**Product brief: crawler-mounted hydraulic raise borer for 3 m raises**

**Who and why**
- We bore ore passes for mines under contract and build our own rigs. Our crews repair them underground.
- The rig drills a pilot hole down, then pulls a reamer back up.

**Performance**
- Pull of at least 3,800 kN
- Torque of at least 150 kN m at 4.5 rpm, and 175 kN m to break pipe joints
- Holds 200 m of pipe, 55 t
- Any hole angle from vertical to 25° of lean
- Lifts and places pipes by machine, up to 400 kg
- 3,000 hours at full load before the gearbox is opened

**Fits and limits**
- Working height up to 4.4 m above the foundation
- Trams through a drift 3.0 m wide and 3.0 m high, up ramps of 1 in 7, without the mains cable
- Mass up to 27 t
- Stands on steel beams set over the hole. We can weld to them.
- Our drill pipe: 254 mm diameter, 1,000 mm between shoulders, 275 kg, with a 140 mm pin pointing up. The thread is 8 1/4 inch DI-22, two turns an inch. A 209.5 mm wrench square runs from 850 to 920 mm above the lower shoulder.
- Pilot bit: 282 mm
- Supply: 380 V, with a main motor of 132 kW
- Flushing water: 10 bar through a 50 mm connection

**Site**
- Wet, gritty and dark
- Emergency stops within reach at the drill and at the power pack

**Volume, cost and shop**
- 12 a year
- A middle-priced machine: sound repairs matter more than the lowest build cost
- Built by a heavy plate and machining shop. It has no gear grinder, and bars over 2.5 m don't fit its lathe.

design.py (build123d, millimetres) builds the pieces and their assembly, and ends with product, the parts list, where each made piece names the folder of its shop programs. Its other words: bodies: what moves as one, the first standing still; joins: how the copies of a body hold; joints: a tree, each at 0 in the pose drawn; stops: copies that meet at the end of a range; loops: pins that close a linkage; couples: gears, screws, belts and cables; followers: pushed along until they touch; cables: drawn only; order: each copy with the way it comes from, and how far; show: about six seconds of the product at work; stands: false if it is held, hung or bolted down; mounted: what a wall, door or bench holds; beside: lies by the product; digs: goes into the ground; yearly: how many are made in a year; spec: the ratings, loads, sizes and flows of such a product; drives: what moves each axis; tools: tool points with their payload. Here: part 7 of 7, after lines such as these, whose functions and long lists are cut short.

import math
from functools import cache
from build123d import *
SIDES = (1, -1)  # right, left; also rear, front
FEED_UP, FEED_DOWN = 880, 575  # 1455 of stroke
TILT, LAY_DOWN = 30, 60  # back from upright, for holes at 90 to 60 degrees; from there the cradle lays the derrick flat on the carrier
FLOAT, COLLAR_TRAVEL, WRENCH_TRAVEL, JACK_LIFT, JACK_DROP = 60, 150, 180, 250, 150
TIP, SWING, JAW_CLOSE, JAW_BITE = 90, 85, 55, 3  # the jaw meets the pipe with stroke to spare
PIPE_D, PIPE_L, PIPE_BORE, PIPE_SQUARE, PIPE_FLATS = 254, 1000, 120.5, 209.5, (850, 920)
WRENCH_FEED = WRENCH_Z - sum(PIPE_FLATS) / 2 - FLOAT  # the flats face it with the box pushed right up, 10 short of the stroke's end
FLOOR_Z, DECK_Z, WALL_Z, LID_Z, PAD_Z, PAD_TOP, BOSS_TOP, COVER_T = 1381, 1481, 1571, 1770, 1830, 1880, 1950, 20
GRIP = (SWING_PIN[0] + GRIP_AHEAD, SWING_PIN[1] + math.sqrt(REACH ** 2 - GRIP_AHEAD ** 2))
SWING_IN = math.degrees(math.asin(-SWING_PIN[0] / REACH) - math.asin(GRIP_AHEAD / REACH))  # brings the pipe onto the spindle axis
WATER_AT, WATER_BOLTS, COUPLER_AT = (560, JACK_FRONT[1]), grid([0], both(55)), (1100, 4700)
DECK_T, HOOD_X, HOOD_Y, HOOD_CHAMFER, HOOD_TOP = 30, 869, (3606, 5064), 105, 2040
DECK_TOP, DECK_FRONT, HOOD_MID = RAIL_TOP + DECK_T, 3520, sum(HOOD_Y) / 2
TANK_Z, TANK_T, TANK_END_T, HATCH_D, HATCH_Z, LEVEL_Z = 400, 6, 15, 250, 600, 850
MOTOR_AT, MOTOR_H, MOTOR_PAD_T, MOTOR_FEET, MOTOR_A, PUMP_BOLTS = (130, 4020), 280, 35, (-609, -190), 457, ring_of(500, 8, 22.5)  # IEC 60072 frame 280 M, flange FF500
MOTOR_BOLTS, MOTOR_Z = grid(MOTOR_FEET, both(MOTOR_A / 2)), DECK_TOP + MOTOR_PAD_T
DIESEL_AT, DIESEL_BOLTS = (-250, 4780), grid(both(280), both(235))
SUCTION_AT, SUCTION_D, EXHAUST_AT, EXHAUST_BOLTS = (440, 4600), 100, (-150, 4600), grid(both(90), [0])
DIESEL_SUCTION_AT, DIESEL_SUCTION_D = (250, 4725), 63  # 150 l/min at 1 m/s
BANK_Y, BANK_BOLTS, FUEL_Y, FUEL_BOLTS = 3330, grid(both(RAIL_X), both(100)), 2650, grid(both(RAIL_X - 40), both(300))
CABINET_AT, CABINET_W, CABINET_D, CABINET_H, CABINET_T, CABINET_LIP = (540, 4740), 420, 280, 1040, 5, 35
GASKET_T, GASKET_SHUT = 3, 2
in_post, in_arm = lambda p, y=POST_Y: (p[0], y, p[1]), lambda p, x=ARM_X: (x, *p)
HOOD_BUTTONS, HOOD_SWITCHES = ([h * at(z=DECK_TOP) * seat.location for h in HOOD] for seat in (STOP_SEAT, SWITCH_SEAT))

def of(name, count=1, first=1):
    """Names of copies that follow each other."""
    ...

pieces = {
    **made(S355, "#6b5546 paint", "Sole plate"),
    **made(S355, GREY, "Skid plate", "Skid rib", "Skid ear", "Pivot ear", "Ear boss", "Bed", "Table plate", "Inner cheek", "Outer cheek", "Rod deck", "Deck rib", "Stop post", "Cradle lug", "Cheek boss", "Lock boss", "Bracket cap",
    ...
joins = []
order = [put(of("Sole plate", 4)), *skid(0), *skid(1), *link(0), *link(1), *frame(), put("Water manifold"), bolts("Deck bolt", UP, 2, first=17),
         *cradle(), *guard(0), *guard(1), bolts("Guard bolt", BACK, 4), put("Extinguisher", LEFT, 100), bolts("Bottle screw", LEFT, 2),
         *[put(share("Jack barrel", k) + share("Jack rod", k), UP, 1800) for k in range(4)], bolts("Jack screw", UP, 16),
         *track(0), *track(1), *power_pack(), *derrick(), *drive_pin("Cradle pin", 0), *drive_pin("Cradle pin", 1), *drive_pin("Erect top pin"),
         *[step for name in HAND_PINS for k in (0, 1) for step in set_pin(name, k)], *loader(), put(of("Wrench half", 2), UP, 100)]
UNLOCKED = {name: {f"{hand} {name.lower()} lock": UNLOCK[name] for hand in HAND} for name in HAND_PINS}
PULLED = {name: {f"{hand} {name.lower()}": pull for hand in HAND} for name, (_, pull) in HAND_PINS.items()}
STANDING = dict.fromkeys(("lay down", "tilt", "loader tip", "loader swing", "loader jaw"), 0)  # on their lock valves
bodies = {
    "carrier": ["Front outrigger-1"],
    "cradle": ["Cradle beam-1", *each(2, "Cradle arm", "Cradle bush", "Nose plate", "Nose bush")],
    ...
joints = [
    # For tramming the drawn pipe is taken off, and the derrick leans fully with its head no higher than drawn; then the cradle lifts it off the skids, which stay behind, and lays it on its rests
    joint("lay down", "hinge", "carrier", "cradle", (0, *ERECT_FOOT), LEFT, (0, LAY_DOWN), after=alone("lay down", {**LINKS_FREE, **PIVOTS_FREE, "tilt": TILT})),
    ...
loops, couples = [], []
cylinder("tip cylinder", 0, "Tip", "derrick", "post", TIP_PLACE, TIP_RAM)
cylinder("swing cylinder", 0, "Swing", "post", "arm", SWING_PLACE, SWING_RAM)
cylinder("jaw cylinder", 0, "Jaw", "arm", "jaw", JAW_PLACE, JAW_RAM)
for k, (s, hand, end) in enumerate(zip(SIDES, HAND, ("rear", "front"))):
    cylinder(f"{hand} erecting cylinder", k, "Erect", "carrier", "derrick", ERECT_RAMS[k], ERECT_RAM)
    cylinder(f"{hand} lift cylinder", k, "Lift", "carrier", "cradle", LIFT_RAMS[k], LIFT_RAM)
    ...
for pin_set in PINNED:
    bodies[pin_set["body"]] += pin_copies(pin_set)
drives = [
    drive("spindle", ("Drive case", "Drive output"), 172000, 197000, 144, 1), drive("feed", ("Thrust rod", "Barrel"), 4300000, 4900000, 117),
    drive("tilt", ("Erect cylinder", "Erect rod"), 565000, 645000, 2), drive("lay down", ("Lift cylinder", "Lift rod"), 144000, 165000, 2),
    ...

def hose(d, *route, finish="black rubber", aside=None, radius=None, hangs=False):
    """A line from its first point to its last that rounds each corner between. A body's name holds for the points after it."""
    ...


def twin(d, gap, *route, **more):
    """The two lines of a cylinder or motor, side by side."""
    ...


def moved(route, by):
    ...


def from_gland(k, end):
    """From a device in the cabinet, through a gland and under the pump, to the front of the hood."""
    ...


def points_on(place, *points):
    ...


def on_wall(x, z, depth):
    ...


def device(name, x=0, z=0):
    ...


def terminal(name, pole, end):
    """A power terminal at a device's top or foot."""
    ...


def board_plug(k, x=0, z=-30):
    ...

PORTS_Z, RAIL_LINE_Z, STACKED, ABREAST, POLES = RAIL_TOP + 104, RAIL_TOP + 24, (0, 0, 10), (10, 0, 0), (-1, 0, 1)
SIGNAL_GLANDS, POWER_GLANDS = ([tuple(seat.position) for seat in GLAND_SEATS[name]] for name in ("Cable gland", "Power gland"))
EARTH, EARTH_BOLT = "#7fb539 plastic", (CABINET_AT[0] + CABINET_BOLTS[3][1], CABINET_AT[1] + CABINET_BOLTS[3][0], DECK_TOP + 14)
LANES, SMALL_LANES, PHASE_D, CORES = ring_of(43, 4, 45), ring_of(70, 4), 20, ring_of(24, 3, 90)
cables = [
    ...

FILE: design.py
    hose(DIESEL_SUCTION_D, (*DIESEL_SUCTION_AT, TANK_Z + 150), (*DIESEL_SUCTION_AT, DECK_TOP + 60), *[(DIESEL_SUCTION_AT[0], DIESEL_AT[1], DECK_TOP + z) for z in (160, 215)]),
    *twin(8, (6, 0, 0), (0, FUEL_Y + 450, 860), (0, FUEL_Y + 540, 860), (0, 3480, 860), (0, 3490, 1000), (-250, 3560, 975), (-250, 4450, 975), (-250, 4450, 1200), (-250, DIESEL_AT[1] - 205, 1200)),
    hose(76, (*EXHAUST_AT, DECK_TOP + 760), (*EXHAUST_AT, HOOD_TOP + 60), finish="stainless steel"),
    # 380 V
    hose(48, (*COUPLER_AT, 70), (COUPLER_AT[0], 3900, 70), (1080, 3480, 250), (1050, 3450, 1190), (760, 3450, 1190), (560, 3440, 1030), (560, 3700, 1030), (560, 4000, 1050), (POWER_GLANDS[0][0] - 60, 4270, 1100), (POWER_GLANDS[0][0], 4270, POWER_GLANDS[0][2]),
         *moved(POWER_GLANDS[:1], (0, -40, 0)), POWER_GLANDS[0]),
    *[hose(PHASE_D, (x + u, y, z - end * v), (x + u, terminal(name, k, end)[1], z - end * v), terminal(name, k, end))
      for name, end, (x, y, z) in zip(("Main breaker", "Soft starter"), SIDES, POWER_GLANDS) for k, (u, v) in zip(POLES, CORES)],
    *[hose(PHASE_D, *[(x + lift, y, z + rise) for (x, y, z), lift, rise in ((terminal("Main breaker", k, -1), 0, 0), (terminal("Main breaker", k, -1), 0, -90), (terminal("Main breaker", k, -1), 140, -90),
                      (terminal("Main breaker", k, 1), 140, 120), (terminal("Soft starter", k, 1), 0, 120), (terminal("Soft starter", k, 1), 0, 0))]) for k in POLES],
    hose(48, POWER_GLANDS[1], *moved(POWER_GLANDS[1:], (0, -190, 0)), (560, MOTOR_AT[1], 1620), (MOTOR_AT[0] - 180, MOTOR_AT[1], 1620)),
    hose(8, on_wall(-165, 630, 95), on_wall(-165, 560, 115), on_wall(-160, 417.5, 115)),
    hose(14, *moved(POWER_GLANDS[:1], (18, 20, -10)), (700, CABINET_AT[1] - 175, POWER_GLANDS[0][2] - 20), (800, CABINET_AT[1] - 165, 1800), (800, CABINET_AT[1] - 165, 1100), EARTH_BOLT, finish=EARTH),
    hose(8, *from_gland(10, device("Main breaker", -22))[:6], (490, 4430, 1720), (490, 5020, 1720), (700, 5020, 1300), *points_on(HOOD_SWITCHES[1], (0, 0, -90), (0, 0, -45))),  # the isolator's pull cable
    hose(6, EARTH_BOLT, (EARTH_BOLT[0], EARTH_BOLT[1] + 100, 1100), (CABINET_AT[0] + CABINET_D + GASKET_SHUT, EARTH_BOLT[1] + 100, 1100), finish=EARTH),
    # 24 V and CAN
    *[hose(5, a, (a[0] + lift, *a[1:]), (a[0] + lift, *b[1:]), b) for a, b, lift in (
        (device("Power supply", 0, -40), device("Safety relay", 0, -35), 35), (device("Safety relay", 0, 35), device("Soft starter", -60, -120), 130), (device("Safety relay"), device("Controller", 60, 35), 30),
        (device("Controller", 60, -35), device("Soft starter", 60, -120), 205), 
        *((device("Controller", 25 * k - 50, -35), board_plug(k, 61, 32), 40 + 8 * k) for k in range(4)), *((device("Safety relay", 8 * k - 12, -45), board_plug(k, -63, 32), 20 + 6 * k) for k in range(4)))],
    *[hose(12, *from_gland(2 + k, board_plug(2 * k)), (x, 3500, 965), (x, BANK_Y + 60, 965)) for k, x in ((0, 200), (1, 240))],
    *[hose(10, board_plug(k + 1), *moved([board_plug(k + 1), board_plug(k, 15)], (60, 0, 0)), board_plug(k, 15)) for k in (0, 2)],
    hose(10, *from_gland(4, board_plug(3, 30))[:6], (560, 4300, 1560), (430, 4200, 1560), (430, MOTOR_AT[1], 1560), (430, MOTOR_AT[1], MOTOR_Z + MOTOR_H + 210)),
    hose(10, *from_gland(5, device("Safety relay", 0, -20))[:6], (300, 4420, 1560), (-400, 4480, 1560), (-400, DIESEL_AT[1] - 120, 1560)),
    hose(10, (-400, DIESEL_AT[1] - 205, 1300), (-400, 4480, 1300), (-560, 4300, 1750), (-720, 3800, 1500), *points_on(HOOD_SWITCHES[0], (5, 0, -90), (5, 0, -45))),
    hose(10, *from_gland(11, device("Power supply", 0, 30))[:6], (500, 4310, 1870), (-680, 4310, 1870), (-700, 3800, 1500), *points_on(HOOD_SWITCHES[0], (-5, 0, -90), (-5, 0, -45))),
    *[hose(8, *from_gland(6 + k, device("Safety relay", 12 * s, 15))[:6], *route, *points_on(HOOD_BUTTONS[k], (0, 0, -90), (0, 0, -45))) for k, (s, route) in enumerate((
        (-1, [(500, 4335, 1900), (-700, 4335, 1900), (-720, 3760, 1750)]), (1, [(500, 4440, 1700), (500, 5010, 1700), (720, 5010, 1560)])))]]

show, standing = [], STANDING
for move, seconds in (
        ({"feed": WRENCH_FEED, "chuck float": FLOAT, "spindle": 360}, 1.2), ({"table wrench": WRENCH_TRAVEL}, 0.3), ({"table wrench": 0}, 0.2), ({"feed": FEED_UP, "chuck float": 0, "spindle": 720}, 1.2),
        ({"loader tip": TIP}, 0.6), ({"loader swing": SWING_IN}, 0.3), ({"loader jaw": JAW_CLOSE, "head wrench": COLLAR_TRAVEL}, 0.3), ({"loader jaw": 0, "head wrench": 0}, 0.2), ({"loader swing": 0}, 0.2),
        ({"loader tip": 0, **UNLOCKED["Link pin"]}, 0.5), ({"feed": 0, **PULLED["Link pin"]}, 0.5), ({"tilt": TILT, **UNLOCKED["Pivot pin"]}, 0.7), (PULLED["Pivot pin"], 0.2), ({"lay down": LAY_DOWN}, 1.2)):
    standing = {name: move.get(name, value) for name, value in standing.items()}
    show.append({"move": {**standing, **move}, "seconds": seconds})

product = {
    "name": "Crawler raise borer, 3 m", "yearly": 12, "pieces": pieces, "bodies": bodies, "joins": joins, "joints": joints, "loops": loops, "couples": couples, "drives": drives, "cables": cables, "order": order,
    "followers": [{"joint": "wrench collar", "between": ["Shift rim-1", "Fork liner-1"], "toward": 1}],
    "stops": [{"joint": "feed", "at": FEED_UP, "between": ["Gland-1", "Piston-1"]}, {"joint": "feed", "at": -FEED_DOWN, "between": ["Barrel cap-1", "Piston-1"]},
              {"joint": "chuck float", "at": 0, "between": ["Floating box-1", "Ball ring-1"]}, {"joint": "chuck float", "at": FLOAT, "between": ["Floating box-1", "Spindle-1"]},
              {"joint": "lay down", "at": LAY_DOWN, "between": ["Yoke collar-1", "Derrick rest-1"]}],
    "tools": [{"on": "Floating box-1", "at": (0, 0, PIPE_L), "payload_kg": 55000},  # 200 m of string
              {"on": "Arm finger-1", "at": in_arm(GRIP), "payload_kg": 400}],
    "show": show,
    "stands": False, "mounted": of("Sole plate", 4), "digs": ["Drill pipe-1"], "beside": of("Wrench half", 2),
    "spec": {"grams": 23900000, "volts": 380, "watts": 132000, "flows": [{"of": "water", "bar": 10, "in": (-110, 0, BOSS_TOP + COVER_T + 100), "out": (0, 0, 10), "bore": 50}]}}
